We fly survey sensors along power lines and coasts, and build our own aircraft for our crews.
We need an electric unmanned helicopter with one main rotor and a tail rotor, able to lift heavier sensors than our present fleet.

1. Build 40 a year. This is a premium aircraft: reliability comes before price.
2. Carry 10 kg of payload, and stay under 25 kg at takeoff with everything aboard.
3. Hover for 12 minutes at 25 kg. Use 6-cell high-voltage lithium packs, which our chargers take, on a 48 V class supply.
4. If one motor or its supply fails at full weight, the aircraft must still hold its height long enough to land.
5. Keep the rotor circle within 2.2 m. For transport, with the main blades still attached, it must fit a space 2.1 m long, 0.7 m wide and 0.8 m high.
6. Our payload frames bolt upward into two rows of 14 M4 threads, at a pitch of 40 mm, with the rows 47 mm apart. Leave a clear space below them 200 mm wide, 500 mm long and 300 mm deep.
7. Hold an antenna or a camera of up to 2 kg still above the rotor, on two M4 threads 60 mm apart, with 5 V and CAN.
8. Survive a touchdown at 1.7 m/s at 25 kg, with some drift, without bending.
9. Work in rain and dust at up to 40 °C. The protection rating is IP65.
10. One person must change the packs in the field with no more than one hand tool.
11. The maker is a small machine shop. It cannot lay up carbon fibre, and it will pay for a metal mould only where strength calls for one.

The designer's answer:

## What 25 kg asks of the machine

The rotor must lift 25 × 9.81 = 245 N. I take a 1.95 m disc at 1,250 rpm, which gives a tip speed of 128 m/s. I estimate 19.5 N m at the mast in hover, and 3.35 kW from the batteries with the tail rotor and all losses.

Each blade has a mass moment of about 0.2 kg m. At 131 rad/s it pulls with about 3.5 kN at its bolt, and with 3.7 kN at the hinge once the grip is added. For landing I design to 1.9 m/s: 900 N on a front foot, with 225 N of drag.

## The layout, and what loses

| Choice | Alternative | Why it loses |
|---|---|---|
| Three main blades, up to 99 mm wide | Two of the same | Equal blade loading needs 1.22 times the speed, so each pull rises by half, to about 5.5 kN |
| Two motors, each behind a freewheel | Two motors geared rigidly together | A seized motor or belt would stop the rotor |
| Belt 42:18, then gear 72:18 | One gear stage of 9.33 | With an 18-tooth pinion of module 1.5, the gear is 252 mm across instead of 108 |
| Tail driven from the main gear | A separate tail motor | Its supply could fail alone; the gear still drives the tail while the rotor coasts |
| Aluminium springs inside printed fairings | Solid printed legs | 246 N m on 73 × 18 mm gives 62 MPa; PA12 breaks at about 48 |

## Losing a motor without losing the rotor

The motors stand side by side ahead of the mast. Each drives a countershaft by its own 15 mm belt. A roller clutch sits inside each countershaft's pinion, so a dead motor, belt or countershaft drops out.

The tail takes about 0.5 N m at 5,909 rpm, or 2.4 N m referred to the mast. Hover therefore needs 19.5 + 2.4 = 21.9 N m. One motor gives 22 N m continuously and 33 N m for a short time. Its clutch then carries 5.5 N m, or 8.3 at peak, against 12.

The main gear is acetal. On one motor its teeth see 5.5 N m / 13.5 mm = 407 N, or about 36 MPa at the root; with both motors, half that. They need grease.

The supplies are separate too. Two packs in series feed each motor through their own 125 A fuse and plug, and neither bus feeds the other. Full packs give 52.2 V, inside the controllers' 60 V.

## A still platform above a turning hub

The mast is a 15 × 2.5 mm steel tube. A fixed 7 mm tube runs through it with 1.5 mm of clearance all round, and carries the platform's lead. A bearing on the mast's end centres the platform. Dog-point screws pin the hubs, because a through bolt would hit the inner tube. Lift passes from the gear hub through a sleeve to the upper bearing.

## Hinges and control forces

Each blade flaps on an 8 mm pin in two needle cups, 18 mm from the mast's axis. The cups carry 2 × 3.95 = 7.9 kN static against 3.7. The pitch-link ball lies on the hinge line, so flapping does not change the pitch.

Spin tries to flatten each blade: 3 × 10⁻⁴ kg m² × 131² × 0.235 = 1.2 N m at 14°. On a 35 mm arm that is 35 N a link, or about 26 N for each of four servos. Their rated 1.6 N m on a 20 mm horn gives 80 N. Air loads come on top.

The three tail blades need 3 × 74 N mm at 25°. Through a 12 mm arm, whose lever is 10.9 mm at that angle, the 20:18 bellcrank and a 16 mm horn, this asks the tail servo for 0.36 N m of its rated 0.7.

## A boom that stays clear of rotor speed

The rotor turns 20.8 times a second. A bought high-modulus carbon tube, 35 × 32 mm, should first bend at 28 to 38 Hz. Aluminium of the same size has 70 GPa against 170, which brings this to 18 to 24 Hz even before its extra mass. A 9 mm belt makes a quarter turn inside the boom and needs no bevel gears.

## Landing on springs

One 7075 arch, 19 mm wide, runs from front foot to front foot. At the frame, 900 N × 273 mm on a 19 × 15 mm section gives 345 MPa. With drag I estimate 430 MPa against a yield of 480. The foot moves 900 / 23 = 39 mm. The rear leg has its own 7075 core.

## Materials and processes at 40 a year

| Pieces | Material and process | What it asks of the shape |
|---|---|---|
| Side plates, decks, motor plates | 7075, laser-cut; decks then bored | Flat parts; bearing seats cut in one set-up |
| Hub, grips, swashplate, tail housing | 7075, milled or turned | Inside corners that a cutter can reach |
| Mast, spindles, pinions | 42CrMo4, turned or sawn, ground; pinions hobbed | Room for the hob and the wheel to run out |
| Main gear | Acetal, turned and hobbed | A thin web between hub and rim |
| Main blades | Spruce halves, routed; brass nose | A flat joint on the chord; hollows behind the nose |
| Tail blades | PA6-GF30, moulded round a steel bush | 2° of draft from the chord |
| Leg fairings, mounts, avionics box | PA12, powder-printed | Thin walls, with outlets for powder |
| Canopy and rear covers | ASA, vacuum-formed | Right and left halves with 3° of draft |

Only the tail blades earn a metal mould; the covers form over simple tools. Each tail blade pulls with 12.5 g × 105 mm × 619² = 503 N. About 42 mm² at the bush carries it at a mean of 12 MPa, against a steady limit of 27. The peak beside the bush, and its fatigue over repeated starts, must be worked out before the mould is cut. In printed PA12 the lighter blade would see about 9 MPa against 12, which is too thin a margin.

## Leads, assembly and service

Ducts and combs hold the leads away from the belts. The tail's leads run under the boom, inside the rear cover. The boards sit in a gasketed box.

1. Fit out the side plates, and join them by the arch, rail and clamps.
2. Build the gearbox on the bench and lower it in.
3. Add the swashplate, servos, head and platform.
4. Slide in the boom, thread the tail belt, build the tail, and draw the boom back to tension the belt.
5. Fit the legs, electronics, covers and balanced blades.

To change a motor belt, the motor comes off and the upper deck slides 10 mm up the mast.

## Verdict against the brief

| Need | Verdict |
|---|---|
| 1. 40 a year, premium | Processes suit the volume; not costed |
| 2. 10 kg, under 25 kg | To be tested: without packs the budget is 8.5 kg, but I estimate 10.4 to 10.6, as metal and wood do work that carbon could. Four 10 Ah packs, at 4.8 kg, would leave only 9.6 to 9.8 kg of payload. A 4 kg battery set would cut hover to about 11.6 minutes. So the packs are of 9 Ah: at 4.8 × 0.9 = 4.3 kg, takeoff with 10 kg of payload comes to 24.7 to 24.9 kg. Another 2 kg on the top platform would make it 26.7 to 26.9, so that load must come out of the 10 kg; the buyer has yet to be asked. The packs' leads could use up the rest, so the first aircraft must be weighed. This leaves less charge to land on if a motor fails late |
| 3. 12 minutes | To be tested: 821 Wh × 0.85 / 3.35 kW = 12.5 minutes |
| 4. One motor lost | To be tested: 21.9 of 22 N m leaves almost nothing in continuous duty. At 80 A, full packs last about 5.7 minutes. After 12 minutes of hover, each bus has only (698 − 670) / 2 = 14 Wh above its last 15%, or 15 s on one motor. This stays open: the buyer must say how long a landing takes, and then the packs must grow at the payload's cost, or the hover end sooner |
| 5. Size | Met: 1.95 m rotor, against 2.2; 1,843 × 617 × 727 mm with blades folded and the tail rotor free to turn, against 2,100 × 700 × 800 |
| 6. Payload mount and space | Met: threads as given. The legs leave 245 mm of width at the mounting face, against 200, and nothing hangs below it along 500 mm of the rail. It stands 403 mm up, or 364 with the legs sprung by 39, against 300 |
| 7. Top platform | Threads and supply met; 2 kg to be tested for vibration |
| 8. Touchdown | To be tested: 430 of 480 MPa at 1.9 m/s |
| 9. IP65, 40 °C | To be tested. Belly and mast opening are open, so protection rests on sealed units and the box. The packs, XT90 plugs, satellite receiver, altimeter and lamps aren't specified as sealed yet: each needs a rated type or a sealed cover. I expect 75 °C at the gear teeth, against 90 allowed |
| 10. Packs | Met: four captive knobs, straps, and two screws for one 2 mm key |
| 11. Shop limits | Met: the boom is bought, and one metal mould makes all tail blades |

The main gear, mast and tail belt remain single. Each needs a replacement life, proved by an endurance run on a rig. The gear wants fresh grease every 10 flight hours. The tail grips' thrust bearings carry about 750 N. A bearing of 5 × 10 mm is rated at roughly 830, which is too thin, so they measure 5 × 12 mm and are bought to a static rating of at least 1.1 kN. The grips are 16 mm thick to hold them, with a 14 mm waist that clears the pitch links. Wooden blades are soft in torsion, so the main rotor needs a whirl test before its first flight, slow or fast. The moulded tail blades need one before they first fly.

No aircraft flies until both rotors have been whirled, and none goes to a crew before the three lives are set and the tests named in the table are passed.

design.py (build123d, millimetres) builds the pieces and their assembly, and ends with product, the parts list, where each made piece names the folder of its shop programs. Part 1 of 5:

FILE: design.py
"""Velos V3: a twin-motor electric unmanned helicopter with three main and three tail blades.

It is drawn in the aircraft's own frame: x forward, y to the left, the mast on the z axis and the feet on z = 0.
HEADING then turns the nose to -y. The main rotor turns clockwise from above.
"""

import functools
import math
from bisect import bisect
from collections import defaultdict
from contextlib import contextmanager
from itertools import accumulate

from build123d import *
from build123d import SkipClean


# ---------------------------------------------------------------- main sizes
HEADING = -90
ROTOR_Z, ROTOR_R = 675, 975
BOOM_Z, BOOM_D, BOOM_WALL, BOOM_FRONT, BOOM_END = 467, 35, 1.5, -150, -1108
TAIL_X, TAIL_Y, TAIL_R = -1147, -52, 186
BLADE_ANGLES, TAIL_ANGLES = (60, 180, 300), (0, 120, 240)
# A ball bearing with both rings pressed, in its seat and on its journal, is bought with C3 play
LEAD_IN, SEAT_GRIP, JOURNAL_GRIP, GLUE_GAP, END_FLOAT, PIN_PLAY, BOND = 0.4, 0.01, 0.006, 0.03, 0.2, 0.03, 0.05
EDGE_BREAK = 0.3  # milled on the pieces that are too long to tumble; it isn't drawn
PITCH = {2: 0.4, 2.5: 0.45, 3: 0.5, 4: 0.7, 5: 0.8, 6: 1}
CLEAR = {2: 2.4, 2.5: 2.9, 3: 3.4, 4: 4.5, 5: 5.5, 6: 6.6}

# ---------------------------------------------------------------- covers
# Rows: x, half width, underside, widest line, crown, fullness above, fullness below
BODY_HALF, SKIN, COVER_SKIN, SEAM_GAP, SEAM_X, COVER_END = 115, 1.3, 1.16, 0.2, -360, -1079.5
CANOPY_ROWS = [(SEAM_X, 105, 428, 494, 545, 2.3, 2.1), (-303, 115, 424, 502, 563, 2.5, 2.1), (-236, 119, 420, 511, 584, 2.7, 2),
               (-116, 124, 410, 519, 613, 2.9, 1.8), (20, 125, 400, 523, 625.5, 3.1, 1.75), (154, 123.5, 395, 523, 621, 2.9, 1.8),
               (274, 120, 392, 518, 602, 2.45, 2.05), (334, 117.5, 402, 511, 584, 2.15, 2.2), (376, 114.5, 411, 504, 566.5, 1.95, 2.2),
               (410, 103, 419, 494, 548, 1.95, 2.2), (441, 85.5, 427, 480, 527.5, 1.95, 2.2), (471, 60, 435, 466, 502, 1.95, 2.2),
               (487, 40, 440, 458, 486, 1.95, 2.2), (499, 22, 444, 454, 472, 2, 2.1), (507, 9.5, 447, 453, 461, 2, 2), (510, 4, 449, 452, 455.5, 2, 2)]
COVER_ROWS = [(COVER_END, 22.5, 429, 464, 490, 2.3, 2.3), (-850, 24.5, 429, 464.5, 492, 2.3, 2.3), (-626, 28, 429, 465, 495, 2.3, 2.3),
              (-583, 31, 429, 466, 497.5, 2.3, 2.3), (-546, 38, 429, 468, 501.5, 2.3, 2.3), (-508, 51, 429, 472, 508, 2.3, 2.3),
              (-471, 66, 429, 477, 516, 2.3, 2.3), (-433, 81, 429, 482, 525, 2.3, 2.2), (-396, 95, 429, 488, 535, 2.3, 2.15),
              (SEAM_X - 0.5, 105, 428, 494, 545, 2.3, 2.1)]
CANOPY_SECTIONS, COVER_SECTIONS = 32, 24
BELLY_LINE = [(SEAM_X - 2, 455), (-236, 466.5), (-146, 475), (-56, 480.5), (50, 483.5), (155, 482.5), (185, 479.5), (215, 470.5), (246, 454), (278, 428), (306, 397), (316, 380)]
COVER_NOTCH = [(-488, 394), (-466, 434.5, 12), (-398, 434.5, 12), (SEAM_X + 34, 474.5), (SEAM_X + 34, 394)]
LAMP_NOTCH = [(-1088, 400), (-1056, 432.5, 9), (-1036, 432.5, 9), (-1004, 400)]
GPS_NOTCH = [(-556, 545), (-512, 499, 10), (-488, 497, 20), (-402, 545)]
WINDOW, WINDOW_SIZE, WINDOW_R = (73, 557), (60, 27), 9
MAST_OPENING, MAST_OPENING_R, MAST_OPENING_Z = [(-66, 18), (-42, 43), (26, 43), (50, 18)], 8, 595
REAR_KNOB, FRONT_KNOB, KNOB_D, KNOB_H, KNOB_RECESS, RETAINER = (-262, 512), (136, 504), 14, 6, 2.5, 0.8
COVER_SCREW, DISH_D, DISH_FLOOR, DISH = (-427, 469), 13, 8, 1.5
CROWN_SCREW_X, CROWN_SCREW_Y = (-245, -117), 7
TAB_WIDTH, TAB_THICK, TAB_ROOF, TAB_BOSS, TAB_BORE = 14, 2.5, 6.6, (8, 8), 4
GPS_X, GPS_Z, GPS_D, GPS_H = -477, 497, 66, 16
FORMER_X, FORMER_WIDTH, FORMER_WAY = -1070, 10, (12.5, 446)
FORMER_SCREW_Y = 6  # a screw under the end of each half of the rear cover
SPINE_X, SPINE_WIDTH, SPINE_THICK, MAGNET, MAGNET_Z, PEG, PEG_Z = 432, 14, 6, (10, 4), (445, 510), (4, 5), (462, 493)

# ---------------------------------------------------------------- legs
LEG_X, FAIRING_WALL, LEG_ROOT_Z = 227, 1.2, 432
# y, z, chord, thickness along the front leg, from the root to the foot
LEG_PATH = [(29.2, LEG_ROOT_Z, 73, 18), (180, 400, 68, 18), (190, 396, 67, 18), (197, 388.5, 66, 18), (238, 328, 61, 17), (300, 0, 61, 17)]
# z, trailing x, leading x, thickness along the rear leg
REAR_LEG_ROWS = [(0, -595, -537, 20), (250, -544.5, -487, 20), (390, -484, -411, 22), (422, -469, -407, 23)]
# The spring inside the front legs: its width, and its depth at each point of their path
ARCH_WIDTH, ARCH_DEPTHS, ARCH_PLAY, SOLE, RIB = 19, (15, 11, 10.5, 10.5, 9, 5), 0.12, 3, 1.5
LEG_RIBS, STRUT_RIBS = [(0, 1), (0, 135), (3, 58)], (20, 170)  # run of the path, and how far along it
LEG_SCREWS, LEG_SCREW_SEAT, LEG_VENT, LEG_VENT_AT = [(-15, 42), (15, 42)], 6, (22, 2.5), 147
LEG_FLANGE_Z, LEG_FLANGE, LEG_FLANGE_HALF, LEG_CLAMP_X, LEG_BOLT_Y = 426, 8, 22, (-452, -418), 17
# The core of the rear leg: its thickness, its length along x at the foot and the knee, its two bolts, and the levels of the ribs that lie on it
CORE_THICK, CORE_WIDTHS, CORE_BOLT_Z, CORE_TOP, REAR_RIB_Z = 14, (6, 13), (431, 443), 448.5, (120, 238, 262, 350)
LEG_BOSS = 12  # a printed flange needs it at the bolts
ALTIMETER_X, ALTIMETER_SIZE, ALTIMETER_HOLES, ALTIMETER_WEB = -394.5, (19, 30, 31), 10, 10

# ---------------------------------------------------------------- blades
BLADE_BOLT_R, ROOT_WIDTH, ROOT_THICK, ROOT_END, BUSH_D, FORK_PLAY = 110, 38, 14, 172, 12, 0.1
# radius, leading edge, trailing edge, thickness
BLADE_ROWS = [(291, 28, -51, 13.5), (524, 29, -70, 12), (794, 28, -71, 10.5), (911, 24, -55, 8), (ROTOR_R, 17, -35, 5.5)]
TRAILING_LAND = 1.9
DOUBLER_END, DOUBLER_WIDTH, DOUBLER, DOUBLER_HOLE = 160, 33, 1, 10  # a wooden root needs them
DOUBLER_BOND = 0.2  # a line of filled epoxy, which takes up the scatter of the wood
DOUBLER_SEAT = (ROOT_THICK - BOND) / 2 - FORK_PLAY - DOUBLER - DOUBLER_BOND
# The brass nose of a blade: its thickness, its width at each of the blade's rows, and its lugs' radii, head, neck and reach
WEIGHT_THICK, WEIGHT_WIDTHS, WEIGHT_PLAY, WEIGHT_LUG_R, WEIGHT_LUG = 3, (2, 6, 10, 6, 4), 0.1, (460, 570, 680, 790, 900), (7.5, 4.5, 6.5)
TRIM_AT, TRIM_PLUG, TRIM_BORE = (870, -4), (16, 3.8), (12, 2.5)
# middle, length between centres, width and depth of the three hollows in each half of a blade
BLADE_SLOTS = [((570, 6), 540, 16, 3.2), ((580, 24), 500, 16, 2.2), ((650, 40), 300, 12, 1.4)]
TAIL_BOLT_R, TAIL_BOLT_D, TAIL_ROOT_WIDTH, TAIL_ROOT_THICK, TAIL_ROOT_END = 49, 3, 15, 5, 58
TAIL_BLADE_ROWS = [(74, 10.5, -17, 3.8), (166, 11, -18, 2.6), (180, 7, -12, 1.8), (TAIL_R, 5, -8, 1.4)]
TAIL_LAND, TAIL_DRAFT = 0.5, 2
# How far the root reaches behind its bolt, inside the fork; its bush's diameter, and that bush's collar, across and long
TAIL_HEEL, TAIL_BUSH_D, TAIL_COLLAR = 12, 5, (6, 3)

# ---------------------------------------------------------------- frame
FRAME_IN, PLATE = 27, 2
FRAME_OUT = FRAME_IN + PLATE
# Payload rail: 14 pairs of M4 bosses at a pitch of 40
RAIL_Z, RAIL_BOSS, RAIL_BODY, RAIL_BAR, RAIL_X, RAIL_LENGTH = 403, 7.5, 8, 7, -239, 550
RAIL_FIRST, RAIL_PITCH, RAIL_PAIRS, RAIL_BAYS, RAIL_TIE, BOSS_LENGTH = -224, 40, 14, 5, 6, 10
RAIL_SCREW_X, RAIL_SCREW_Z, TIE_HOLES = (-231, -119, -15.5, 90, 195, 285), 414.5, [(-135, 426), (-74, 447)]
YOKE_TOP, YOKE_THICK, YOKE_EAR, YOKE_SCREW_X, YOKE_SCREW_Z, YOKE_PIN_X, YOKE_PIN = 452, 10, 14, 14, 446, 32, 6
ANCHOR_Z, ANCHOR_TOP, ANCHOR_LENGTH, ANCHOR_SCREWS = 433, 463, 26, [(x, z) for x in (-9.5, 9.5) for z in (437.5, 458)]
CLAMP_X, CLAMP_THICK, CLAMP_TOP, CLAMP_SCREW_Z, PINCH_Z, SLIT = (-224, -165), 10, 500, 491, 443, 3.5
BRACKET_X, BRACKET_WIDTH, BRACKET_SCREW_Z, SHELF_Z, SHELF, SHELF_SCREW_Y = (-198, -83), 10, (424, 450), 460, 1.5, 38
BRACKET_SLOT, BRACKET_SLOT_D, BRACKET_SLOT_Y, BRACKET_SLOT_Z = 4, 20, 13, (-26, -22)  # width, and the cutter's diameter and centres
PACK, PACK_X, PACK_Y, STRAP_WIDTH, STRAP_THICK, STRAP_X, NOSE_STRAP = (195, 54, 52), -133, 72, 25, 1.2, -140, 85
LIP, LIP_R, PACK_PLAY, SHELF_LIP, TRAY_LIP, DIVIDER = 12, 1.5, 0.3, (-12, 22), (17, 47), (22, 20)
TRAY_AT, TRAY_SLOPE, TRAY_BARS, BAR, TRAY_PACK_Y = (212, 492), 12, (36, 150), 8, 32
ESC_AT, ESC_SLOPE, ESC_SIZE, ESC_HOLES = (200, 473), 15, (70, 34, 24), (-5, 25)
BEC_AT, BEC_SIZE = (56, 432), (52, 20, 12)
LAMP_AT, LAMP_EARS, LAMP_D, LAMP_STAND = (145, 424), 13, 19, 16
HOLDER_AT, HOLDER_TILT, HOLDER_SIZE, HOLDER_SCREWS, HOLDER_SEAMS, HOLDER_SEAM = (-250, 431), 20, (17, 54, 22), (17, 9), (3.5, -12.5), (0.8, 0.5)
POWER_SLOT, POWER_Z, POWER_Y, LEAD_Y = ((-218, 428.5), (24, 15)), 424.2, (4, 10), 96
FUSE_AT, FUSE_SIZE = (-172, 530), (56, 16, 18)
RISER_X, RISER_Y, DUCT_Z, DUCT_ROOM, DUCT_WALL = -93, 22, (456, 476), (12, 10.5), 1.2
PHASE_X, PHASE_PITCH, PHASE_Y, COMB_Z = 110, 7.5, 80, (516, 522)
POST_D, REAR_POST_D, REAR_POST_STEP, HANGER_Y, HANGER = 8, 10, 54, 76, 10

# ---------------------------------------------------------------- transmission
MAST_D, MAST_WALL, MAST_BOTTOM, MAST_TOP, SHIM = 15, 2.5, 466, 698, 0.5
LOWER_Z, UPPER_Z, DECK = 477, 530, 6
MODULE, GEAR_TEETH, PINION_TEETH, BACKLASH = 1.5, 72, 18, 0.12
GEAR_Z, GEAR_FACE, GEAR_RECESS, GEAR_WEB, GEAR_BOLT_R, PINION_Z, PINION_FACE = 484.5, 18, 5.5, 6, 19, 485, 18
GEAR_HUB_TOP, GEAR_PIN_Z, HUB_NECK, HUB_FLAT, DOG_D, DOG_SCREW = 514, 507, 28, 12.6, 4.5, 7.5
MESH = MODULE * (GEAR_TEETH + PINION_TEETH) / 2
COUNTER_ANGLE = 32.5
COUNTER_X, COUNTER_Y = MESH * math.cos(math.radians(COUNTER_ANGLE)), MESH * math.sin(math.radians(COUNTER_ANGLE))
COUNTER_D, COUNTER_BOTTOM, CLUTCH, CLUTCH_GRIP, PULLEY_PIN_Z = 9, 470, (12, 18, 26), 0.02, 525.5
PULLEY_SEAT_Z = PINION_Z + CLUTCH[2] + END_FLOAT
# HTD 5M belts of 325 x 15, and an HTD 3M belt of 2232 x 9
BIG_TEETH, SMALL_TEETH, BELT_SPAN, BELT_Z, BELT_WIDTH, BELT_BACK = 42, 18, 85.4, 504.5, 15, 1.7
RIM_R, PULLEY_WEB_Z, MOTOR_FLANGE_D, TAIL_PINION_FACE = 28.5, 14.5, 32, 10
DRIVE_TEETH, TAIL_TEETH, TAIL_BELT_WIDTH, TAIL_BELT_BACK, FLANGE_D, FLANGE_SEAT, FLANGE = 26, 22, 9, 1.2, 28, 14, 3
# HTD groove by pitch: its width, and the radius of its lips, whose centres lie level with its own
GROOVES = {5: (3.2, 0.55), 3: (1.9, 0.3)}
ROLLER_X, ROLLER_GAP, ROLLER_SPACER, SENSOR_X, SENSOR_Y, SENSOR_Z = -74.5, 0.2, 7, -63.5, 22, 490
MOTOR_X, MOTOR_D, MOTOR_H, MOTOR_SHAFT, MOTOR_BOLT_R = COUNTER_X + BELT_SPAN, 60, 56, 8, 15
MOTOR_PLATE, MOTOR_PLATE_THICK, MOTOR_PLATE_HOLES, TENSION_TRAVEL = (70, 64), 4, (27, 26), 4
DECK_POSTS = [(x, s * y) for x, y in ((-52, 36), (5, 63), (102, 36)) for s in (-1, 1)]
DECK_POST_D, DECK_SPIGOT = 9, (6, 3)
DECK_SCREW_X = (-80, -69, 118, 127)
TOWER_TOP, TOWER_BEARING_Z, TOWER_BOLT_R, TOWER_SPIGOT = 568, 559, 21, 32

# ---------------------------------------------------------------- swashplate and rotor head
SWASH_Z, SWASH_XY, SWASH_RISE, SWASH_R, SWASH_TRAVEL = 596, 28, 11, 30, 12.5
SERVO_SWING, TAIL_SERVO_SWING, BLADE_FOLD, TAIL_FOLD = 38, (-10.5, 17), 115, 115
SWASH_BALL, SWASH_RACE = (22, 12), (26, 9)
BALL_D, BALL_HALF, EYE_LENGTH, EYE_THREAD, BARREL = 7, 4.5, 16, 8, 20
# Standard servo case: 40 x 20, holes at 48 x 10
SERVO_Z, SERVO_CASE, SERVO_HOLES, HORN, WALL_Y, WALL_THICK, WALL_EAR_X = 556, (40, 20, 38), (48, 10), 20, 41, 7, 73
GUIDE_X, GUIDE_THICK, GUIDE_TOP, GUIDE_FOOT, GUIDE_PIN_X, GUIDE_SLEEVE = -49, 8, 632, 15, -31, (4, 6, 28)
HUB_HALF, HUB_CHEEK_R, HUB_SHOULDER_R, HUB_ARM_D, HUB_ARM_R, HUB_PIN_Z, HUB_BLOCK_Z, DRIVER_Z = 13, 26.5, 30, 24, 37.5, 655.5, 638, 642
HUB_PINCH_R, HUB_BLOCK, HUB_SLIT = 15.5, 10, 14
SPINDLE_D, SPINDLE_NECK, SPINDLE_EYE, SPINDLE_OUT = 10, 12, 14, 78
# The flap hinge: its pin, and each needle cup's outside, length and depth; the cups' seats are R6, as light alloy wants
FLAP_R, FLAP_RANGE, FLAP_ROOM, FLAP_PIN, FLAP_CUP, FLAP_CUP_GRIP = 18, (-2.5, 5), 0.7, (8, 32), (12, 10, 8.4), 0.03
# The dampers' seat lies DAMPER_LIFT above the hinge, which cones the blades 2 degrees; the stop's bore widens outward
DAMPER_CORD, DAMPER_SQUEEZE, DAMPER_ROOM, DAMPER_LIFT, STOP_LENGTH, STOP_BORE = 4, 0.5, 8.5, 0.4, 3.8, (14.2, 14.7)
GRIP_WASHER, SPINDLE_WASHER = 1.2, (20, 3)
CARTRIDGE_IN, CARTRIDGE_D, THRUST_R, NEEDLE = 40, 26, 69, (14, 10)
SPOT_FACE, SPOT_FACE_Y = 5.5, 6.5  # the width and the level of the flat on which each cross bolt's hole starts
GRIP_IN, GRIP_OUT, GRIP, GRIP_BEVEL, GRIP_NOSE, GRIP_GROOVE, FORK_R = 41, 123, 30, 3.5, 8, 0.5, 78
ARM_SCREW_R, GRIP_BOLTS, GRIP_BOLT_HOLE = (53, 64), [(53, z) for z in (-8.5, 8.5)], 4.1
PITCH_BALL = (FLAP_R, 35)
LINK_PHASE = math.degrees(math.atan2(PITCH_BALL[1], PITCH_BALL[0]))
DRIVER_ANGLE, DRIVER_ARM, DRIVER_DROOP = 240 - LINK_PHASE, 34, 10
TUBE_D, TUBE_WALL, TUBE_BOTTOM = 7, 1, 451
PLATFORM_SOCKET, TUBE_SOCKET = (7, 15), (6.5, 6)
CUP_Z, CUP_D, CUP_H, CUP_BOLT_R = 690, 50, 20, 18
PLATFORM_Z, PLATFORM_THICK, PLATFORM_OUTLINE, PLATFORM_INSERT_Y = 727, 4, [(27, 28), (12, 61)], 30

# ---------------------------------------------------------------- tail
HOUSING_BACK, HOUSING_HALF, HOUSING_HIGH, HOUSING_ROOM, RING_X, RING_D = -36, 17, 14.5, 13.25, (37, 67), 42
HOUSING_CORNER, BELT_WAY = 5.5, 26
LUG_X, LUG_WIDTH, FIN_SCREW_Z, TAIL_PINCH_Z, FIN_Y = (42, 62), 9, 27.5, -27, 5
FIN_OUTLINE = [(-9, 24), (94, 24), (70, 45), (57, 54), (-26, 54)]
TAIL_SHAFT_D, TAIL_HUB_FLATS, TAIL_HUB_THICK, HUB_CAP, HUB_CAP_BEVEL = 6, 17, 12, 3.5, 2.5
TAIL_GRIP_IN, TAIL_GRIP_OUT, TAIL_GRIP, TAIL_BEVEL, TAIL_FORK_R, TAIL_ARM, TAIL_LINK, TAIL_LINK_R = 10, 56, 16, 4.5, 34, 12, 15, 14
TAIL_NECK = (7, 18, 20)  # half the grip's width beside the pitch links, and the radii between which it widens
CHEEK_BUSH = (5.5, 7, 0.8)
SLIDER_Y, CRANK_X, CRANK_SHORT, CRANK_Z, LINK_THICK = -25.5, -20, 18, -22.4, 2.8
FORK_ARM, FORK_SPINE, TRUNNION_D, BOOM_KEY_X = 3.8, (-13, -9.2), 5, 52
PUSHROD_Z = CRANK_Z - 2.1 - LINK_THICK
TAIL_SERVO, TAIL_SERVO_X, TAIL_OUTPUT_X, TAIL_SERVO_HOLES = (22, 13, 34), 24, 28, [(17, 10), (31, -10)]
TAIL_LAMP = (52, -41)

# ---------------------------------------------------------------- avionics
BOX_X, BOX_SIZE, BOX_WALL, BOX_SCREW_Y, LID = -178, (140, 80, 38), 2, 12, 2.5
GASKET, GASKET_ROOM, GASKET_WIDTH, BOX_POST_D, STOP_D = 3, 2, 4, 11, 5.5
BOX_POSTS = [(x, y) for x in (-65, 0, 65) for y in (-35, 35)]
BOARD_X, BOARD_SIZE, BOARD_HOLES, BOARD_Z, BOARD_THICK, BOARD_R = 23, (74, 58), (66, 50), 10.5, 1.6, 3
PILOT_X, PILOT_Z, PILOT_SIZE, RADIO_AT = -38, 5, (46, 62, 28), (-38, 25)
RADIO_SIZE, RADIO_Y, RADIO_SOCKET, RADIO_SOCKET_Y = (48, 32, 12), 15, 8, 9
# The antennas hang in the open belly, one each side of the boom; the vent is in the box's rear wall. Both have a stud of M6 x 0.75
ANTENNA_AT, ANTENNA, ANTENNA_PAD, VENT_AT, STUD_D, STUD_LENGTH = (-340, 52, 529), (9, 70), 2.5, (-14, 26), 6, 7
SWITCH_Z, SWITCH_D, SWITCH_LENGTH, SWITCH_SCREW_Y = 429, 12, 14, 10
# end of the box, y, z
GROMMETS, GROMMET_BORE = [(1, -19, 27), (1, 19, 27), (-1, 14, 26)], 12
# Sockets on the servo board, from its middle; those of one side are mirrored for the other
SIDE_SOCKETS = {"supply": (28, 15), "autopilot supply": (22, 24), "controller": (15, 22), "lamp": (21, 14), "front servo": (4, 21.5), "rear servo": (4, 7.5)}
SOCKETS = {"tail servo": (-7, -19), "tail lamp": (-7, 24), "platform": (-7, 14), "speed sensor": (-7, 2), "autopilot": (-31, 0), "arming": (-18, -20)}

# ================================================================ modelling helpers
X, Y, Z = Vector(1, 0, 0), Vector(0, 1, 0), Vector(0, 0, 1)
ON_BASE = (Align.CENTER, Align.CENTER, Align.MIN)
HOLES = []  # the hole table of the piece being built, which the machine programs read


def polar(r, angle, z=0.0):
    return Vector(r * math.cos(math.radians(angle)), r * math.sin(math.radians(angle)), z)


def outline(*corners, plane=Plane.XY):
    """A closed outline; a third number rounds that corner."""
    with BuildSketch(plane) as sketch:
        Polygon(*[c[:2] for c in corners], align=None)
        for x, y, *radius in corners:
            if radius:
                fillet(sketch.vertices().sort_by_distance((x, y, 0))[0], radius[0])
    return sketch.sketch


def both_sides(*half):
    """The corners of an outline that is symmetric about its second axis, from those of one side."""
    return [*half, *[(-c[0], *c[1:]) for c in half[::-1]]]


def both_flanks(*half):
    """The corners of an outline that is symmetric about its first axis."""
    return [*half, *[(c[0], -c[1], *c[2:]) for c in half[::-1]]]


def turned(*profile, mode=Mode.ADD):
    """Revolves a profile of (radius, z) about z."""
    revolve(outline(*profile, plane=Plane.XZ), Axis.Z, mode=mode)


def rod(at, way, d, length, mode=Mode.ADD):
    with Locations(Plane(at, z_dir=way)):
        Cylinder(d / 2, length, align=ON_BASE, mode=mode)


def block(low, high, mode=Mode.ADD):
    with Locations((Vector(low) + Vector(high)) / 2):
        Box(*(abs(v) for v in Vector(high) - Vector(low)), mode=mode)


def holes(spots, way, d, depth, kind="drill", through=True):
    """Holes that start at spots and run along way: drilled, flat-bottomed ("flat"), reamed or bored with a lead-in."""
    with Locations(*[Plane(p, z_dir=way) for p in spots]):
        Cylinder(d / 2, depth, align=ON_BASE, mode=Mode.SUBTRACT)
        if kind == "bore":
            Cone(d / 2 + LEAD_IN, d / 2, LEAD_IN, align=ON_BASE, mode=Mode.SUBTRACT)
    HOLES.extend(dict(kind=kind, at=Vector(p), way=Vector(way), d=d, depth=depth, through=through) for p in spots)


def tapped(spots, way, size, depth, through=False):
    """Tapped holes; a blind one is drilled two pitches deeper than its thread."""
    with Locations(*[Plane(p, z_dir=way) for p in spots]):
        Cylinder(size / 2, depth, align=ON_BASE, mode=Mode.SUBTRACT)
        if not through:
            Cylinder((size - PITCH[size]) / 2, depth + 2 * PITCH[size], align=ON_BASE, mode=Mode.SUBTRACT)
    HOLES.extend(dict(kind="tap", at=Vector(p), way=Vector(way), d=size, depth=depth, through=through) for p in spots)


def ring(bore, outside, length):
    """A plain turned ring. A long one has chamfers; a washer is only tumbled."""
    r = outside / 2
    with BuildPart() as part:
        turned((bore / 2, 0), *([(r - 0.3, 0), (r, 0.3), (r, length - 0.3), (r - 0.3, length)] if length > 3 else [(r, 0), (r, length)]), (bore / 2, length))
    return part.part


def gear_outline(teeth, z):
    """Involute teeth of 20 degrees; one tooth is centred on +x."""
    pitch_r = MODULE * teeth / 2
    base_r, root_r, tip_r = pitch_r * math.cos(math.radians(20)), pitch_r - 1.25 * MODULE, pitch_r + MODULE
    involute = lambda r: math.tan(a := math.acos(min(base_r / r, 1))) - a
    half = lambda r: math.degrees((math.pi * MODULE / 2 - BACKLASH) / (2 * pitch_r) + involute(pitch_r) - involute(r))
    foot_r = root_r + 0.3 * MODULE
    root_half = half(foot_r) + math.degrees(0.25 * MODULE / root_r)
    radii = (foot_r, pitch_r - 0.3 * MODULE, tip_r)
    edges = []
    for k in range(teeth):
        a, step = 360 * k / teeth, 360 / teeth
        rise, fall = [polar(r, a - half(r), z) for r in radii], [polar(r, a + half(r), z) for r in radii[::-1]]
        edges += [Edge.make_line(polar(root_r, a - root_half, z), rise[0]), Edge.make_three_point_arc(*rise), Edge.make_line(rise[-1], fall[0]),
                  Edge.make_three_point_arc(*fall), Edge.make_line(fall[-1], polar(root_r, a + root_half, z)),
                  Edge.make_line(polar(root_r, a + root_half, z), polar(root_r, a + step - root_half, z))]
    return Face(Wire(edges))


def pulley_r(teeth, pitch):
    """The tip radius of an HTD pulley."""
    return teeth * pitch / (2 * math.pi) - {5: 0.57, 3: 0.38}[pitch]


def groove_lips(teeth, pitch):
    """The radius on which a groove and its lips have their centres, and the angle from the one to the others."""
    d, lip = GROOVES[pitch]
    r = pulley_r(teeth, pitch) - lip
    return r, 2 * math.degrees(math.asin((d / 2 + lip) / 2 / r))


def pulley_outline(teeth, pitch, z):
    """The HTD form: each round groove flares into two rounded lips, so that the belt's teeth roll in."""
    (d, lip), (r, flare), tip, step = GROOVES[pitch], groove_lips(teeth, pitch), pulley_r(teeth, pitch), 360 / teeth
    edges = []
    for a in (k * step for k in range(teeth)):
        middle, flanks = polar(r, a, z), []
        for s in (-1, 1):
            centre = polar(r, a + s * flare, z)
            inward = (middle - centre).normalized()
            flanks.append([centre + way.normalized() * lip for way in (polar(1, a + s * flare), polar(1, a + s * flare) + inward, inward)])
        edges += [Edge.make_three_point_arc(*flanks[0]), Edge.make_three_point_arc(flanks[0][2], polar(r - d / 2, a, z), flanks[1][2]), Edge.make_three_point_arc(*flanks[1][::-1]),
                  Edge.make_three_point_arc(*(polar(tip, a + turn, z) for turn in (flare, step / 2, step - flare)))]
    return Face(Wire(edges))


def belt_grooves(teeth, pitch, z, way, width):
    """Cuts the teeth into an oversize blank. The bottom of each groove is a drilled hole."""
    with BuildSketch(Plane.XY.offset(z)) as waste:
        Circle(pulley_r(teeth, pitch) + pitch)
        add(pulley_outline(teeth, pitch, 0), mode=Mode.SUBTRACT)
    extrude(waste.sketch, amount=width, dir=way, mode=Mode.SUBTRACT)
    spots = [polar(groove_lips(teeth, pitch)[0], 360 * k / teeth, z) for k in range(teeth)]
    HOLES.extend(dict(kind="flat", at=p, way=way, d=GROOVES[pitch][0], depth=width, through=False) for p in spots)


# ================================================================ covers, legs and blades
def hull_section(x, half, bottom, mid, top, full_above, full_below, past=None):
    """A cover's outline at x. With past, only its right half, which has 3 degrees of draft and runs so far past the centre seam."""
    draft, over, points = math.tan(math.radians(3 if past else 0)), past or 0, []
    for high, power in ((top - mid, full_above), (bottom - mid, full_below)):
        lean = math.copysign(min(draft * half, 0.3 * abs(high)), high)
        across = [(math.sin(t) ** (2 / power), abs(math.cos(t)) ** (2 / power)) for t in (k * math.pi / 400 for k in range(201))]
        fine = [Vector(x, over - (half + over) * w, mid + (high - lean * w) * h) for w, h in across]
        run = [0, *accumulate((b - a).length for a, b in zip(fine, fine[1:]))]
        spots = [(bisect(run, s := run[-1] * k / 6) - 1, s) for k in range(6)]
        points.append([fine[i] + (fine[i + 1] - fine[i]) * ((s - run[i]) / (run[i + 1] - run[i])) for i, s in spots])
    ring = [*points[0], Vector(x, -half, mid), *points[1][::-1]]
    if past:
        return Wire([Edge.make_spline(ring, parameters=list(range(13))), Edge.make_line(ring[-1], ring[0])])
    ring += [Vector(x, -p.Y, p.Z) for p in ring[-2:0:-1]]
    return Wire([Edge.make_spline(ring[15:] + ring[:15], periodic=True, parameters=list(range(25)))])


def even(rows, count):
    """Rows at even steps, on curves that pass through the given ones and never overshoot them."""
    steps = [math.hypot(b[0] - a[0], max(abs(v - u) for u, v in zip(a[1:5], b[1:5]))) for a, b in zip(rows, rows[1:])]
    rates = [[(v - u) / h for u, v in zip(a, b)] for a, b, h in zip(rows, rows[1:], steps)]
    slopes = [rates[0], *([2 * p * q / (p + q) if p * q > 0 else 0 for p, q in zip(a, b)] for a, b in zip(rates, rates[1:])), rates[-1]]
    out = []
    for i in range(count):
        s, k = i * sum(steps) / (count - 1), 0
        while k < len(steps) - 1 and s > steps[k]:
            s, k = s - steps[k], k + 1
        t, h = s / steps[k], steps[k]
        out.append([(1 + 2 * t) * (1 - t) ** 2 * a + t * (1 - t) ** 2 * h * p + t * t * (3 - 2 * t) * b + t * t * (t - 1) * h * q
                    for a, b, p, q in zip(rows[k], rows[k + 1], slopes[k], slopes[k + 1])])
    return out


def hull_rows(rows, count, wall=0.0, pointed=False):
    """Even rows of a cover; with wall, those of the room inside it, which runs out at its open ends."""
    rows = even(rows, count)
    if wall:
        near = [(rows[max(k - 1, 0)], rows[min(k + 1, count - 1)]) for k in range(count)]
        inset = [[0.92 * wall * math.hypot(1, (b[i] - a[i]) / (b[0] - a[0])) for i in range(5)] for a, b in near]
        rows = [[r[0], r[1] - d[1], r[2] + d[2], r[3], r[4] - d[4], *r[5:]] for r, d in zip(rows, inset)]
        rows[0][0] -= 0.2
        tip, mid = rows[-1][0], rows[-1][3]
        rows[-1] = [tip - wall, 3, mid - 2.2, mid, mid + 2.8, 2, 2] if pointed else [tip + 0.2, *rows[-1][1:]]
    return rows


def hull(rows, count, wall=0.0, past=None, pointed=False):
    return Solid.make_loft([hull_section(*r, past=past) for r in hull_rows(rows, count, wall, pointed)])


@functools.cache
def canopy_body(wall=0.0):
    """The right half of the nose and cabin. Its flat cheek stays in panels, which keeps the long edge round it in short curves."""
    edge = [(x, wall - BODY_HALF) for x in range(-400, 401, 50)]
    with SkipClean():
        beyond = Solid.extrude(Face(Wire.make_polygon([*edge, (400, -200), (-400, -200)])), Z * ROTOR_Z)
        return (hull(CANOPY_ROWS, CANOPY_SECTIONS, wall, 2 if wall else 1, pointed=True) - beyond).solid()


@functools.cache
def cover_body(wall=0.0):
    """The right half of the tail cone and boom fairing."""
    return hull(COVER_ROWS, COVER_SECTIONS, wall, 2 if wall else 1)


def belly_cut():
    start, end, low = BELLY_LINE[0][0], BELLY_LINE[-1][0], BELLY_LINE[-1][1] - 30
    with BuildSketch(Plane.XZ) as cut:
        with BuildLine():
            Spline(*BELLY_LINE)
            Polyline(BELLY_LINE[-1], (end + 10, low), (start - 40, low), (start - 40, BELLY_LINE[0][1] - 4), BELLY_LINE[0])
        make_face()
    return cut.sketch


def mast_opening():
    return outline(*both_flanks(*[(x, y, MAST_OPENING_R) for x, y in MAST_OPENING]), plane=Plane.XY.offset(MAST_OPENING_Z))


@functools.cache
def make_canopy_right():
    outside, inside = canopy_body(), canopy_body(SKIN)
    cut = dict(mode=Mode.SUBTRACT, clean=False)
    with SkipClean(), BuildPart() as shell:
        add(outside, clean=False)
        extrude(outline(*both_sides((ROTOR_R, 0), (ROTOR_R, ROTOR_Z)), plane=Plane.XZ.offset(SEAM_GAP / 2)), amount=-5, **cut)
        add(inside, **cut)
        extrude(belly_cut(), amount=2 * BODY_HALF, both=True, **cut)
        with BuildSketch(Plane.XZ.offset(BODY_HALF - 5)):
            with Locations(WINDOW):
                RectangleRounded(*WINDOW_SIZE, WINDOW_R)
            with Locations(REAR_KNOB, FRONT_KNOB):
                Circle(CLEAR[4] / 2)
        extrude(amount=10, **cut)
        extrude(mast_opening(), amount=40, **cut)
    return shell.part


@functools.cache
def crown_seats():
    """Where the two screws bear on the left half's crown; z points out of the skin, and x forward."""
    skin = canopy_body().faces().sort_by(SortBy.AREA)[-1]
    hits = [max(skin.find_intersection_points(Axis((x, -CROWN_SCREW_Y, ROTOR_Z), -Z)), key=lambda hit: hit[0].Z) for x in CROWN_SCREW_X]
    outs = [Vector(normal.X, -normal.Y, normal.Z) * math.copysign(1, normal.Z) for _, normal in hits]
    return [Plane((spot.X, -spot.Y, spot.Z), Y.cross(out), out) for (spot, _), out in zip(hits, outs)]


def make_canopy_left():
    right = make_canopy_right()
    with SkipClean(), BuildPart() as shell:
        add(right.mirror(Plane.XZ), clean=False)
        for seat in crown_seats():
            with BuildSketch(seat):
                Circle(CLEAR[3] / 2)
            extrude(amount=2 * SKIN, both=True, mode=Mode.SUBTRACT, clean=False)
    return shell.part


def make_seam_tab():
    """Bonded under the right half's crown. The left half is screwed down on it, which keeps the seam shut under the rotor's wash.
    Its boss takes a brass insert, since that screw comes out at every change of packs."""
    seam = -CROWN_SCREW_Y
    far, drop = 3 * seam, 2 * seam * math.tan(math.radians(TAB_ROOF))
    with BuildPart() as tab:
        extrude(outline((-seam, 0, 0.8), (seam, 0), (far, drop), (far, drop - TAB_THICK), (seam, -TAB_THICK), (-seam, -TAB_THICK), plane=Plane.YZ), amount=TAB_WIDTH / 2, both=True)
        rod((0, 0, 0), -Z, *TAB_BOSS)
        holes([(0, 0, 0)], -Z, TAB_BORE, TAB_BOSS[1])
    return tab.part


def nose_spine():
    """Bonded into the nose of a canopy half, from chin to crown. Its two magnets hold 50 N against about 12 N of suction."""
    middle = sum(MAGNET_Z) / 2
    with BuildPart() as spine:
        extrude(outline(*[(y, middle + z) for y, z in both_flanks((0, 70), (-20, 70), (-20, 46), (-SPINE_THICK, 36))], plane=Plane.YZ.offset(SPINE_X)), amount=SPINE_WIDTH / 2, both=True)
        add(hull(CANOPY_ROWS, CANOPY_SECTIONS, SKIN + 0.12, 2, pointed=True), mode=Mode.INTERSECT)
        for z in MAGNET_Z:
            rod((SPINE_X, 0, z), -Y, MAGNET[0] + 0.3, MAGNET[1], Mode.SUBTRACT)
    return spine.part


def make_nose_spine_right():
    with BuildPart() as spine:
        add(nose_spine())
        with Locations(*[Plane((SPINE_X, 0, z), z_dir=Y) for z in PEG_Z]):
            Cone(PEG[0] / 2, PEG[0] / 2 - 0.5, PEG[1], align=ON_BASE)
    return spine.part


def make_nose_spine_left():
    with BuildPart() as spine:
        add(nose_spine())
        mirror(about=Plane.XZ, mode=Mode.REPLACE)
        holes([(SPINE_X, 0, z) for z in PEG_Z], Y, PEG[0] + 0.4, SPINE_THICK)
    return spine.part


@functools.cache
def cover_screw_seats():
    """Where the right cover's front and rear screw bear, and the way out of the skin there. The front one lies in a dish."""
    skin = cover_body().faces().sort_by(SortBy.AREA)[-1]
    hits = [min(skin.find_intersection_points(line), key=lambda hit: (hit[0] - line.position).length) for line in (Axis((COVER_SCREW[0], -200, COVER_SCREW[1]), Y), Axis((FORMER_X, -FORMER_SCREW_Y, 0), Z))]
    outs = [normal * math.copysign(1, -normal.Y) for _, normal in hits]
    return [(spot - out * sunk, out) for (spot, _), out, sunk in zip(hits, outs, (DISH, 0))]


def dished_cover(wall=0.0):
    (seat, out), flare = cover_screw_seats()[0], (DISH_D - DISH_FLOOR) / 2
    with BuildPart() as body:
        add(cover_body(wall))
        with Locations(Plane(seat - out * wall, z_dir=out)):
            Cone((floor := DISH_FLOOR / 2 + 0.3 * wall), floor + 2 * flare, 2 * DISH, align=ON_BASE, mode=Mode.SUBTRACT)
    return body.part


@functools.cache
def make_rear_cover_right():
    with BuildPart() as shell:
        add(dished_cover())
        split(bisect_by=Plane.XZ.offset(SEAM_GAP / 2), keep=Keep.TOP)
        add(dished_cover(COVER_SKIN), mode=Mode.SUBTRACT)
        for notch in (COVER_NOTCH, GPS_NOTCH, LAMP_NOTCH):
            extrude(outline(*notch, plane=Plane.XZ), amount=2 * BODY_HALF, both=True, mode=Mode.SUBTRACT)
        for spot, out in cover_screw_seats():
            rod(spot + out * 2, -out, CLEAR[3], 6, Mode.SUBTRACT)
    return shell.part


def make_rear_cover_left():
    with BuildPart() as shell:
        add(make_rear_cover_right())
        mirror(about=Plane.XZ, mode=Mode.REPLACE)
    return shell.part


def make_cover_former():
    """Centres the end of the rear cover on the boom; the tail servo's lead slips into a slot from the side."""
    (spot, out), (y, z) = cover_screw_seats()[1], FORMER_WAY
    with BuildPart() as former:
        add(cover_body(COVER_SKIN + 0.12))
        block((FORMER_X - FORMER_WIDTH / 2, -BODY_HALF, 0), (FORMER_X + FORMER_WIDTH / 2, 0, ROTOR_Z), Mode.INTERSECT)
        rod(spot, -out, 2.3, 11, Mode.SUBTRACT)
        rod((FORMER_X - FORMER_WIDTH, -y, z), X, 6, 2 * FORMER_WIDTH, Mode.SUBTRACT)
        block((FORMER_X - FORMER_WIDTH, -y, z - 1.5), (FORMER_X + FORMER_WIDTH, -BODY_HALF, z + 1.5), Mode.SUBTRACT)
        mirror(about=Plane.XZ)
        rod((FORMER_X - FORMER_WIDTH, 0, BOOM_Z), X, BOOM_D + 0.2, 2 * FORMER_WIDTH, Mode.SUBTRACT)
    return former.part


def oval(plane, chord, thick, power=2.6):
    """A streamlined leg section."""
    circle = [(math.cos(t), math.sin(t)) for t in (k * math.pi / 10 for k in range(20))]
    points = [plane.from_local_coords((chord / 2 * math.copysign(abs(c) ** (2 / power), c), thick / 2 * math.copysign(abs(s) ** (2 / power), s))) for c, s in circle]
    return Wire([Edge.make_spline(points, periodic=True, parameters=list(range(21)))])

LEG_SPOTS = [Vector(0, y, z) for y, z, _, _ in LEG_PATH]
LEG_RUNS = [(b - a).normalized() for a, b in zip(LEG_SPOTS, LEG_SPOTS[1:])]
LEG_ROOT = Plane(LEG_SPOTS[0], X, X.cross(LEG_RUNS[0]))


# The left front leg's sections are upright at the frame, mitred at each knuckle and level at the foot
LEG_NORMALS = [Y, *((a + b).normalized() for a, b in zip(LEG_RUNS, LEG_RUNS[1:])), -Z]


def leg_section(k, wall=0.0, shift=(0, 0, 0)):
    normal, (chord, thick) = LEG_NORMALS[k], LEG_PATH[k][2:]
    return oval(Plane(LEG_SPOTS[k] + shift, X, normal), chord - 3 * wall, (thick - 2 * wall) / normal.dot(LEG_RUNS[min(k, 4)]))


def rear_leg_section(k, wall=0.0, shift=(0, 0, 0)):
    z, back, front, thick = REAR_LEG_ROWS[k]
    return oval(Plane(Vector((back + front) / 2, 0, z) + shift), front - back - 3 * wall, thick - 2 * wall, 2.3)


def arch_outline(play=0.0):
    """Both front legs' spring, from foot to foot."""
    edges = []
    for side in (1, -1):
        spots = [p + X.cross(normal) * side * (depth / 2 + play) / normal.dot(run) for p, normal, run, depth in zip(LEG_SPOTS, LEG_NORMALS, [*LEG_RUNS, LEG_RUNS[4]], ARCH_DEPTHS)]
        spots[-1] -= LEG_RUNS[4] * SOLE / -LEG_RUNS[4].Z
        radii = [(), *[(15,)] * 4, ()] if side > 0 else [(40,), *[(15,)] * 4, ()]
        edges.append([(p.Y, p.Z, *radius) for p, radius in zip(spots, radii)])
    return outline(*both_sides(*edges[0], *edges[1][::-1]), plane=Plane.YZ)


def make_leg_arch():
    """A one-piece spring, faced to its width. A foot takes 23 N for each mm. A touchdown at 1.9 m/s and 25 kg, 900 N with 225 N of drag, stresses it to 430 MPa; it yields at 480."""
    with BuildPart() as arch:
        extrude(arch_outline(), amount=ARCH_WIDTH / 2, both=True)
        holes([(ARCH_WIDTH / 2, s * (FRAME_IN - YOKE_THICK / 2), LEG_ROOT_Z) for s in (-1, 1)], -X, 5.1, ARCH_WIDTH)
    return arch.part


def fairing(sections, room, ribs, bosses=()):
    """A thin shell, with ribs across it that lie on the arch."""
    with BuildPart() as hollow:
        add(Solid.make_loft(room, ruled=True))
        for run, along in ribs:
            with Locations(Plane(LEG_SPOTS[run] + LEG_RUNS[run] * along, X, Y if along < RIB else LEG_RUNS[run])):
                Box(2 * LEG_PATH[0][2], 30, RIB, mode=Mode.SUBTRACT)
        for x, along in bosses:
            rod(LEG_ROOT.from_local_coords((x, along, -12)), LEG_ROOT.z_dir, 9, 24, Mode.SUBTRACT)
    with BuildPart() as shell:
        add(Solid.make_loft(sections, ruled=True))
        add(hollow.part, mode=Mode.SUBTRACT)
        extrude(arch_outline(ARCH_PLAY), amount=ARCH_WIDTH / 2 + ARCH_PLAY, both=True, mode=Mode.SUBTRACT)
    return shell.part


def front_leg_shell(side):
    """The top (1) or the underside (-1) of the fairing from the frame to the knee; they meet along its edges."""
    room = [leg_section(0, FAIRING_WALL, LEG_RUNS[0]), *(leg_section(k, FAIRING_WALL) for k in (1, 2, 3)), leg_section(4, FAIRING_WALL, LEG_RUNS[3] * 0.5)]
    seam = [LEG_SPOTS[0] - LEG_RUNS[0] * 10, *LEG_SPOTS[1:4], LEG_SPOTS[4] + LEG_RUNS[3] * 10]
    beyond = [seam[-1] + X.cross(LEG_RUNS[3]) * side * 60, *([Vector(0, 240, 470)] if side > 0 else []), seam[0] + Z * side * 60]
    with BuildPart() as shell:
        add(fairing([leg_section(k) for k in range(5)], room, LEG_RIBS, LEG_SCREWS))
        extrude(outline(*[(p.Y, p.Z) for p in (*seam, *beyond)], plane=Plane.YZ), amount=LEG_PATH[0][2], both=True, mode=Mode.INTERSECT)
    return shell.part


def make_front_leg():
    with BuildPart() as leg:
        add(front_leg_shell(1))
        for x, along in LEG_SCREWS:
            seat = LEG_ROOT.from_local_coords((x, along, LEG_SCREW_SEAT))
            rod(seat, LEG_ROOT.z_dir, 6.5, 4, Mode.SUBTRACT)
            rod(seat, -LEG_ROOT.z_dir, CLEAR[3], LEG_SCREW_SEAT + 1, Mode.SUBTRACT)
        with BuildSketch(LEG_ROOT.offset(LEG_SCREW_SEAT)):
            with Locations((0, LEG_VENT_AT)):
                SlotOverall(*LEG_VENT)
        extrude(amount=5, mode=Mode.SUBTRACT)
    return leg.part


def make_front_leg_underside():
    with BuildPart() as leg:
        add(front_leg_shell(-1))
        for x, along in LEG_SCREWS:
            rod(LEG_ROOT.from_local_coords((x, along, 0)), -LEG_ROOT.z_dir, 2.3, 7.6, Mode.SUBTRACT)
    return leg.part


def make_front_strut():
    """Slides onto the arch from below; the arch stands on its sole."""
    with BuildPart() as strut:
        room = [leg_section(4, FAIRING_WALL, LEG_RUNS[4] * -0.5), leg_section(5, FAIRING_WALL, LEG_RUNS[4] * -8)]
        add(fairing([leg_section(4), leg_section(5)], room, [(4, along) for along in STRUT_RIBS]))
        for x in (-17, 17):  # powder outlets and drains
            rod(LEG_SPOTS[5] + (x, 0, 0) + LEG_RUNS[4] * 2, -LEG_RUNS[4], 6, (LEG_SPOTS[5] - LEG_SPOTS[4]).length, Mode.SUBTRACT)
    return strut.part


REAR_FOOT, REAR_KNEE = (Vector((back + front) / 2, 0, z) for z, back, front, _ in REAR_LEG_ROWS[:2])
TONGUE = (LEG_CLAMP_X[0] + CLAMP_THICK / 2 + 0.05, LEG_CLAMP_X[1] - CLAMP_THICK / 2 - 0.05)
CORE_CLAMPED = LEG_CLAMP_X[1] - LEG_CLAMP_X[0] + CLAMP_THICK
# The strut slides up the core along REAR_RUN; the upper fairing comes down over its tongue along REAR_SLIDE
REAR_RUN, REAR_SLIDE = (REAR_KNEE - REAR_FOOT).normalized(), (Vector(sum(TONGUE) / 2, 0, (LEG_FLANGE_Z + CORE_TOP) / 2) - REAR_KNEE).normalized()


def core_outline(play=0.0):
    sole, (foot, knee) = REAR_FOOT + REAR_RUN * SOLE / REAR_RUN.Z, (width / 2 + play for width in CORE_WIDTHS)
    back, front = ([(sole.X + s * foot, sole.Z), (REAR_KNEE.X + s * knee, REAR_KNEE.Z, 20), (x + s * play, LEG_FLANGE_Z, 8), (x + s * play, CORE_TOP, 2)] for s, x in zip((-1, 1), TONGUE))
    return outline(*front, *back[::-1], plane=Plane.XZ)


def make_rear_core():
    """Its tongue is bolted between the leg clamps. Sideways the foot takes 8 N for each mm, and buckles at 2.9 kN; 720 N with a drift of 180 N stress it to 250 MPa."""
    with BuildPart() as core:
        extrude(core_outline(), amount=CORE_THICK / 2, both=True)
        holes([(TONGUE[1], 0, z) for z in CORE_BOLT_Z], -X, 5.1, TONGUE[1] - TONGUE[0])
    return core.part


def rear_fairing(sections, room):
    """A thin shell, with ribs across it that lie on the core."""
    with BuildPart() as hollow:
        add(Solid.make_loft(room, ruled=True))
        for z in REAR_RIB_Z:
            block((TAIL_X, -FRAME_IN, z), (0, FRAME_IN, z + RIB), Mode.SUBTRACT)
    with BuildPart() as shell:
        add(Solid.make_loft(sections, ruled=True))
        add(hollow.part, mode=Mode.SUBTRACT)
    return shell.part


def make_rear_leg():
    top, front, back = REAR_LEG_ROWS[-1][0], ALTIMETER_X + 13.5, ALTIMETER_X - ALTIMETER_SIZE[0] / 2 - 1
    low = top - ALTIMETER_SIZE[2]
    room = [rear_leg_section(1, FAIRING_WALL, REAR_SLIDE * -0.5), rear_leg_section(2, FAIRING_WALL), rear_leg_section(3, FAIRING_WALL + 0.5, (-3.5, 0, -11))]
    with BuildPart() as leg:
        add(rear_fairing([rear_leg_section(k) for k in (1, 2, 3)], room))
        extrude(outline(*both_flanks((-471, 8, 3), (-460, LEG_FLANGE_HALF, 5), (-410, LEG_FLANGE_HALF, 5), (front, 15, 4)), plane=Plane.XY.offset(LEG_FLANGE_Z)), amount=-LEG_FLANGE)
        extrude(outline((back - 11, low - 5), (back, low, 2), (back, top), (back - 6, top), plane=Plane.XZ), amount=ALTIMETER_WEB / 2, both=True)
        block((back, -LEG_FLANGE_HALF, top), (front, LEG_FLANGE_HALF, top - LEG_FLANGE), Mode.SUBTRACT)
        with BuildSketch(Plane.XY.offset(LEG_FLANGE_Z)):
            with Locations(*[(x, 0) for x in LEG_CLAMP_X]):
                SlotCenterToCenter(2 * LEG_BOLT_Y, 9.6, rotation=90)
        extrude(amount=-LEG_BOSS)
        holes([(x, y, LEG_FLANGE_Z) for x in LEG_CLAMP_X for y in (-LEG_BOLT_Y, LEG_BOLT_Y)], -Z, CLEAR[4], LEG_BOSS)
        holes([(ALTIMETER_X, y, LEG_FLANGE_Z) for y in (-ALTIMETER_HOLES, ALTIMETER_HOLES)], -Z, CLEAR[3], LEG_FLANGE_Z - top)
        holes([(ALTIMETER_X, 0, LEG_FLANGE_Z)], -Z, 6, LEG_FLANGE_Z - top)
        rod((LEG_CLAMP_X[0] - CLAMP_THICK / 2, 0, CORE_BOLT_Z[0]), -X, 15, 20, Mode.SUBTRACT)  # room for a socket on the core's lower nut
        with BuildSketch(Plane(REAR_KNEE, Y, REAR_SLIDE)):  # the way for the core's tongue
            Rectangle(CORE_THICK + 2 * ARCH_PLAY, (TONGUE[1] - TONGUE[0]) * REAR_SLIDE.Z + (CORE_TOP - LEG_FLANGE_Z) * REAR_SLIDE.X + 2 * ARCH_PLAY)
        extrude(amount=LEG_FLANGE_Z, both=True, mode=Mode.SUBTRACT)
    return leg.part


def make_rear_strut():
    """Slides onto the core from below; the core stands on its sole."""
    with BuildPart() as strut:
        add(rear_fairing([rear_leg_section(0), rear_leg_section(1)], [rear_leg_section(0, FAIRING_WALL, REAR_RUN * 8), rear_leg_section(1, FAIRING_WALL, REAR_RUN * 0.5)]))
        extrude(core_outline(ARCH_PLAY), amount=CORE_THICK / 2 + ARCH_PLAY, both=True, mode=Mode.SUBTRACT)
        for x in (-17, 17):  # powder outlets and drains
            rod(REAR_FOOT + X * x - REAR_RUN * 2, REAR_RUN, 6, (REAR_KNEE - REAR_FOOT).length, Mode.SUBTRACT)
    return strut.part


def blade_wire(r, side):
    """A blade's section at radius r from the points of its upper side, nose first. The nose points to -y."""
    upper, lower = [Vector(r, -y, z) for y, z in side], [Vector(r, -y, -z) for y, z in side]
    return Wire([Edge.make_spline(upper[::-1] + lower[1:], parameters=list(range(21))), Edge.make_line(lower[-1], upper[-1])])


def airfoil(r, lead, trail, thick, land):
    """A symmetric NACA four-digit section with a blunt trailing edge."""
    stations = [(1 - math.cos(k * math.pi / 10)) / 2 for k in range(11)]
    depth = lambda s: 0.2969 * s ** 0.5 - 0.126 * s - 0.3516 * s ** 2 + 0.2843 * s ** 3 - 0.1036 * s ** 4
    return blade_wire(r, [(lead + (trail - lead) * s, 5 * (thick - 0.3 * land) * depth(s) + land / 2 * s) for s in stations])


def root_section(r, width, thick):
    """The round-edged bar in which a blade's root ends."""
    side = [(1, 0), (0.97, 0.45), (0.87, 0.86), (0.68, 1.03), (0.35, 1.06), (0, 1.06), (-0.35, 1.06), (-0.62, 1.04), (-0.82, 0.98), (-0.94, 0.82), (-1, 0.6)]
    return blade_wire(r, [(width / 2 * y, thick / 2 * z) for y, z in side])


def blade_sections(start, width, thick, root_end, rows, land):
    return [root_section(start, width, thick), root_section(root_end, width, thick), *(airfoil(*row, land) for row in rows)]


def blade(bolt_r, width, thick, root_end, rows, land, bore):
    """A blade along +x: a flat root that is round about its bolt, then ruled from section to section."""
    with BuildPart() as part:
        add(Solid.make_loft(blade_sections(bolt_r - width / 2 - 1, width, thick, root_end, rows, land), ruled=True))
        with BuildSketch():
            with Locations((bolt_r, 0)):
                Circle(width / 2 + 0.5)
                Rectangle(rows[-1][0], 4 * width + 20, align=(Align.MIN, Align.CENTER))
        extrude(amount=thick / 2, both=True, mode=Mode.INTERSECT)
        holes([(bolt_r, 0, thick / 2)], -Z, bore, thick)
    return part.part


WEIGHT_BACK = [(r, width - lead) for (r, lead, _, _), width in zip(BLADE_ROWS, WEIGHT_WIDTHS)]


def weight_lugs(play=0.0):
    """Keyhole lugs behind the brass nose, which lock it in the wood along the span and along the chord."""
    head, neck, reach = WEIGHT_LUG
    backs = [(r, a + (b - a) * (r - start) / (end - start)) for r in WEIGHT_LUG_R for (start, a), (end, b) in zip(WEIGHT_BACK, WEIGHT_BACK[1:]) if start <= r < end]
    with BuildSketch() as lugs:
        with Locations(*[(r, y + reach) for r, y in backs]):
            Circle(head / 2 + play)
            Rectangle(neck + 2 * play, reach + 1, align=(Align.CENTER, Align.MAX))
    return lugs.sketch


def weight_rebate():
    """The plan of the brass nose's seat, which is open to the leading edge and the tip."""
    (start, first), (end, last), front = WEIGHT_BACK[0], WEIGHT_BACK[-1], -BLADE_ROWS[1][1] - 6
    with BuildSketch() as rebate:
        add(outline((start - 1.5, front), (end + 6, front), (end + 6, last + WEIGHT_PLAY), *[(r, y + WEIGHT_PLAY) for r, y in WEIGHT_BACK[:0:-1]], (start - 1.5, first + WEIGHT_PLAY, 2)))
        add(weight_lugs(WEIGHT_PLAY))
    return rebate.sketch


def make_upper_blade_half():
    with BuildPart() as half:
        add(blade(BLADE_BOLT_R, ROOT_WIDTH, ROOT_THICK, ROOT_END, BLADE_ROWS, TRAILING_LAND, BUSH_D))
        split(bisect_by=Plane.XY)
        block((0, -ROOT_WIDTH, DOUBLER_SEAT), (DOUBLER_END + 0.2, ROOT_WIDTH, ROOT_THICK), Mode.SUBTRACT)
        extrude(weight_rebate(), amount=WEIGHT_THICK / 2, dir=Z, mode=Mode.SUBTRACT)
        for middle, length, width, depth in BLADE_SLOTS:
            with BuildSketch():
                with Locations(middle):
                    SlotCenterToCenter(length, width)
            extrude(amount=depth, mode=Mode.SUBTRACT)
    return half.part


def make_lower_blade_half():
    with BuildPart() as half:
        add(make_upper_blade_half())
        mirror(about=Plane.XY, mode=Mode.REPLACE)
        holes([(*TRIM_AT, 0)], -Z, TRIM_PLUG[0], ROOT_THICK / 2)
    return half.part


def make_blade_weight():
    """The leading edge, out to the tip, where rain and grit strike. Its 1.3 kN would press its five lugs into the end grain with 12 MPa, were the bond to fail.

    With the hollows behind it, it keeps the centre of mass at 25 to 30% of the chord over the blade's outer half, against flutter.
    """
    r, sections = WEIGHT_THICK / 2, []
    for (x, lead, _, _), (_, back) in zip(BLADE_ROWS, WEIGHT_BACK):
        corners = [(x, r - lead, r), (x, back, r), (x, back, -r), (x, r - lead, -r)]
        sections.append(Wire([*(Edge.make_line(a, b) for a, b in zip(corners, corners[1:])), Edge.make_three_point_arc(corners[-1], (x, -lead, 0), corners[0])]))
    with BuildPart() as bar:
        add(Solid.make_loft(sections, ruled=True))
        extrude(weight_lugs(), amount=r, both=True)
    return bar.part


def make_trim_plug():
    """Bonded into a blade from below, last of all. Its bore, from none to 14 x 3.3, is drilled to match the three blades' moments: that trims 3.7 g m, or 3% of the wood's."""
    r, high = TRIM_PLUG[0] / 2 - BOND, TRIM_PLUG[1]
    with BuildPart() as plug:
        turned((0, -high), (r, -high), (r, -0.3), (r - 0.3, 0), (0, 0))
        holes([(0, 0, 0)], -Z, *TRIM_BORE, "flat", through=False)
    return plug.part


def doubler(bolt_r, root_width, end, width, thick, bore):
    """Bonded into each face of a blade's root, it brings the blade's pull to the bush, on whose shoulder it lies. It isn't painted, so that the root enters its fork."""
    with BuildPart() as part:
        with BuildSketch():
            Circle(root_width / 2 + 0.5)
            Rectangle(end - bolt_r, root_width, align=(Align.MIN, Align.CENTER))
            Rectangle(2 * end, width, mode=Mode.INTERSECT)
        extrude(amount=thick)
        holes([(0, 0, thick)], -Z, bore, thick)
    return part.part


def make_root_doubler():
    return doubler(BLADE_BOLT_R, ROOT_WIDTH, DOUBLER_END, DOUBLER_WIDTH, DOUBLER, DOUBLER_HOLE)


def make_tail_blade():
    """Moulded round its bush, and gated at the heel, so that the glass fibres run along the span. The three of one rotor are matched by weight."""
    thick, heel, r = TAIL_ROOT_THICK - 2 * FORK_PLAY, TAIL_BOLT_R - TAIL_HEEL, TAIL_ROOT_WIDTH / 2 + 0.5
    with BuildPart() as part:
        add(Solid.make_loft(blade_sections(heel - 1, TAIL_ROOT_WIDTH, thick, TAIL_ROOT_END, TAIL_BLADE_ROWS, TAIL_LAND), ruled=True))
        with BuildSketch():
            with Locations((heel + r, 0)):
                Circle(r)
                Rectangle(TAIL_R, 4 * TAIL_ROOT_WIDTH, align=(Align.MIN, Align.CENTER))
        extrude(amount=thick / 2, both=True, taper=TAIL_DRAFT, mode=Mode.INTERSECT)
        with Locations((TAIL_BOLT_R, 0, 0)):
            Cylinder(TAIL_BUSH_D / 2, TAIL_ROOT_THICK, mode=Mode.SUBTRACT)
            Cylinder(TAIL_COLLAR[0] / 2, TAIL_COLLAR[1], mode=Mode.SUBTRACT)
    return part.part


def root_bush(bore, body, spigot, fork, doubler):
    """Its turned shoulders, not the core or the glue, set a root's thickness: the doublers are pressed onto them while the bond cures, and end 0.2 thinner than the fork. z = 0 is its middle."""
    end, shoulder = (fork - FORK_PLAY) / 2, fork / 2 - FORK_PLAY - doubler
    with BuildPart() as bush:
        turned(*both_flanks((bore / 2, end), (spigot / 2 - BOND, end), (spigot / 2 - BOND, shoulder), (body / 2 - BOND, shoulder)))
    return bush.part


def make_tail_bush():
    """Its knurled collar locks it in the tail blade. Its ends stand proud of the root, so that the bolt clamps steel and no nylon. z = 0 is its middle."""
    end, r, collar, shoulder = (TAIL_ROOT_THICK - FORK_PLAY) / 2, TAIL_BUSH_D / 2, TAIL_COLLAR[0] / 2, TAIL_COLLAR[1] / 2
    with BuildPart() as bush:
        turned(*both_flanks((TAIL_BOLT_D / 2, end), (r, end), (r, shoulder), (collar, shoulder)))
    return bush.part


# ================================================================ frame
TRAY = Pos(TRAY_AT[0], 0, TRAY_AT[1]) * Rot(0, TRAY_SLOPE, 0)
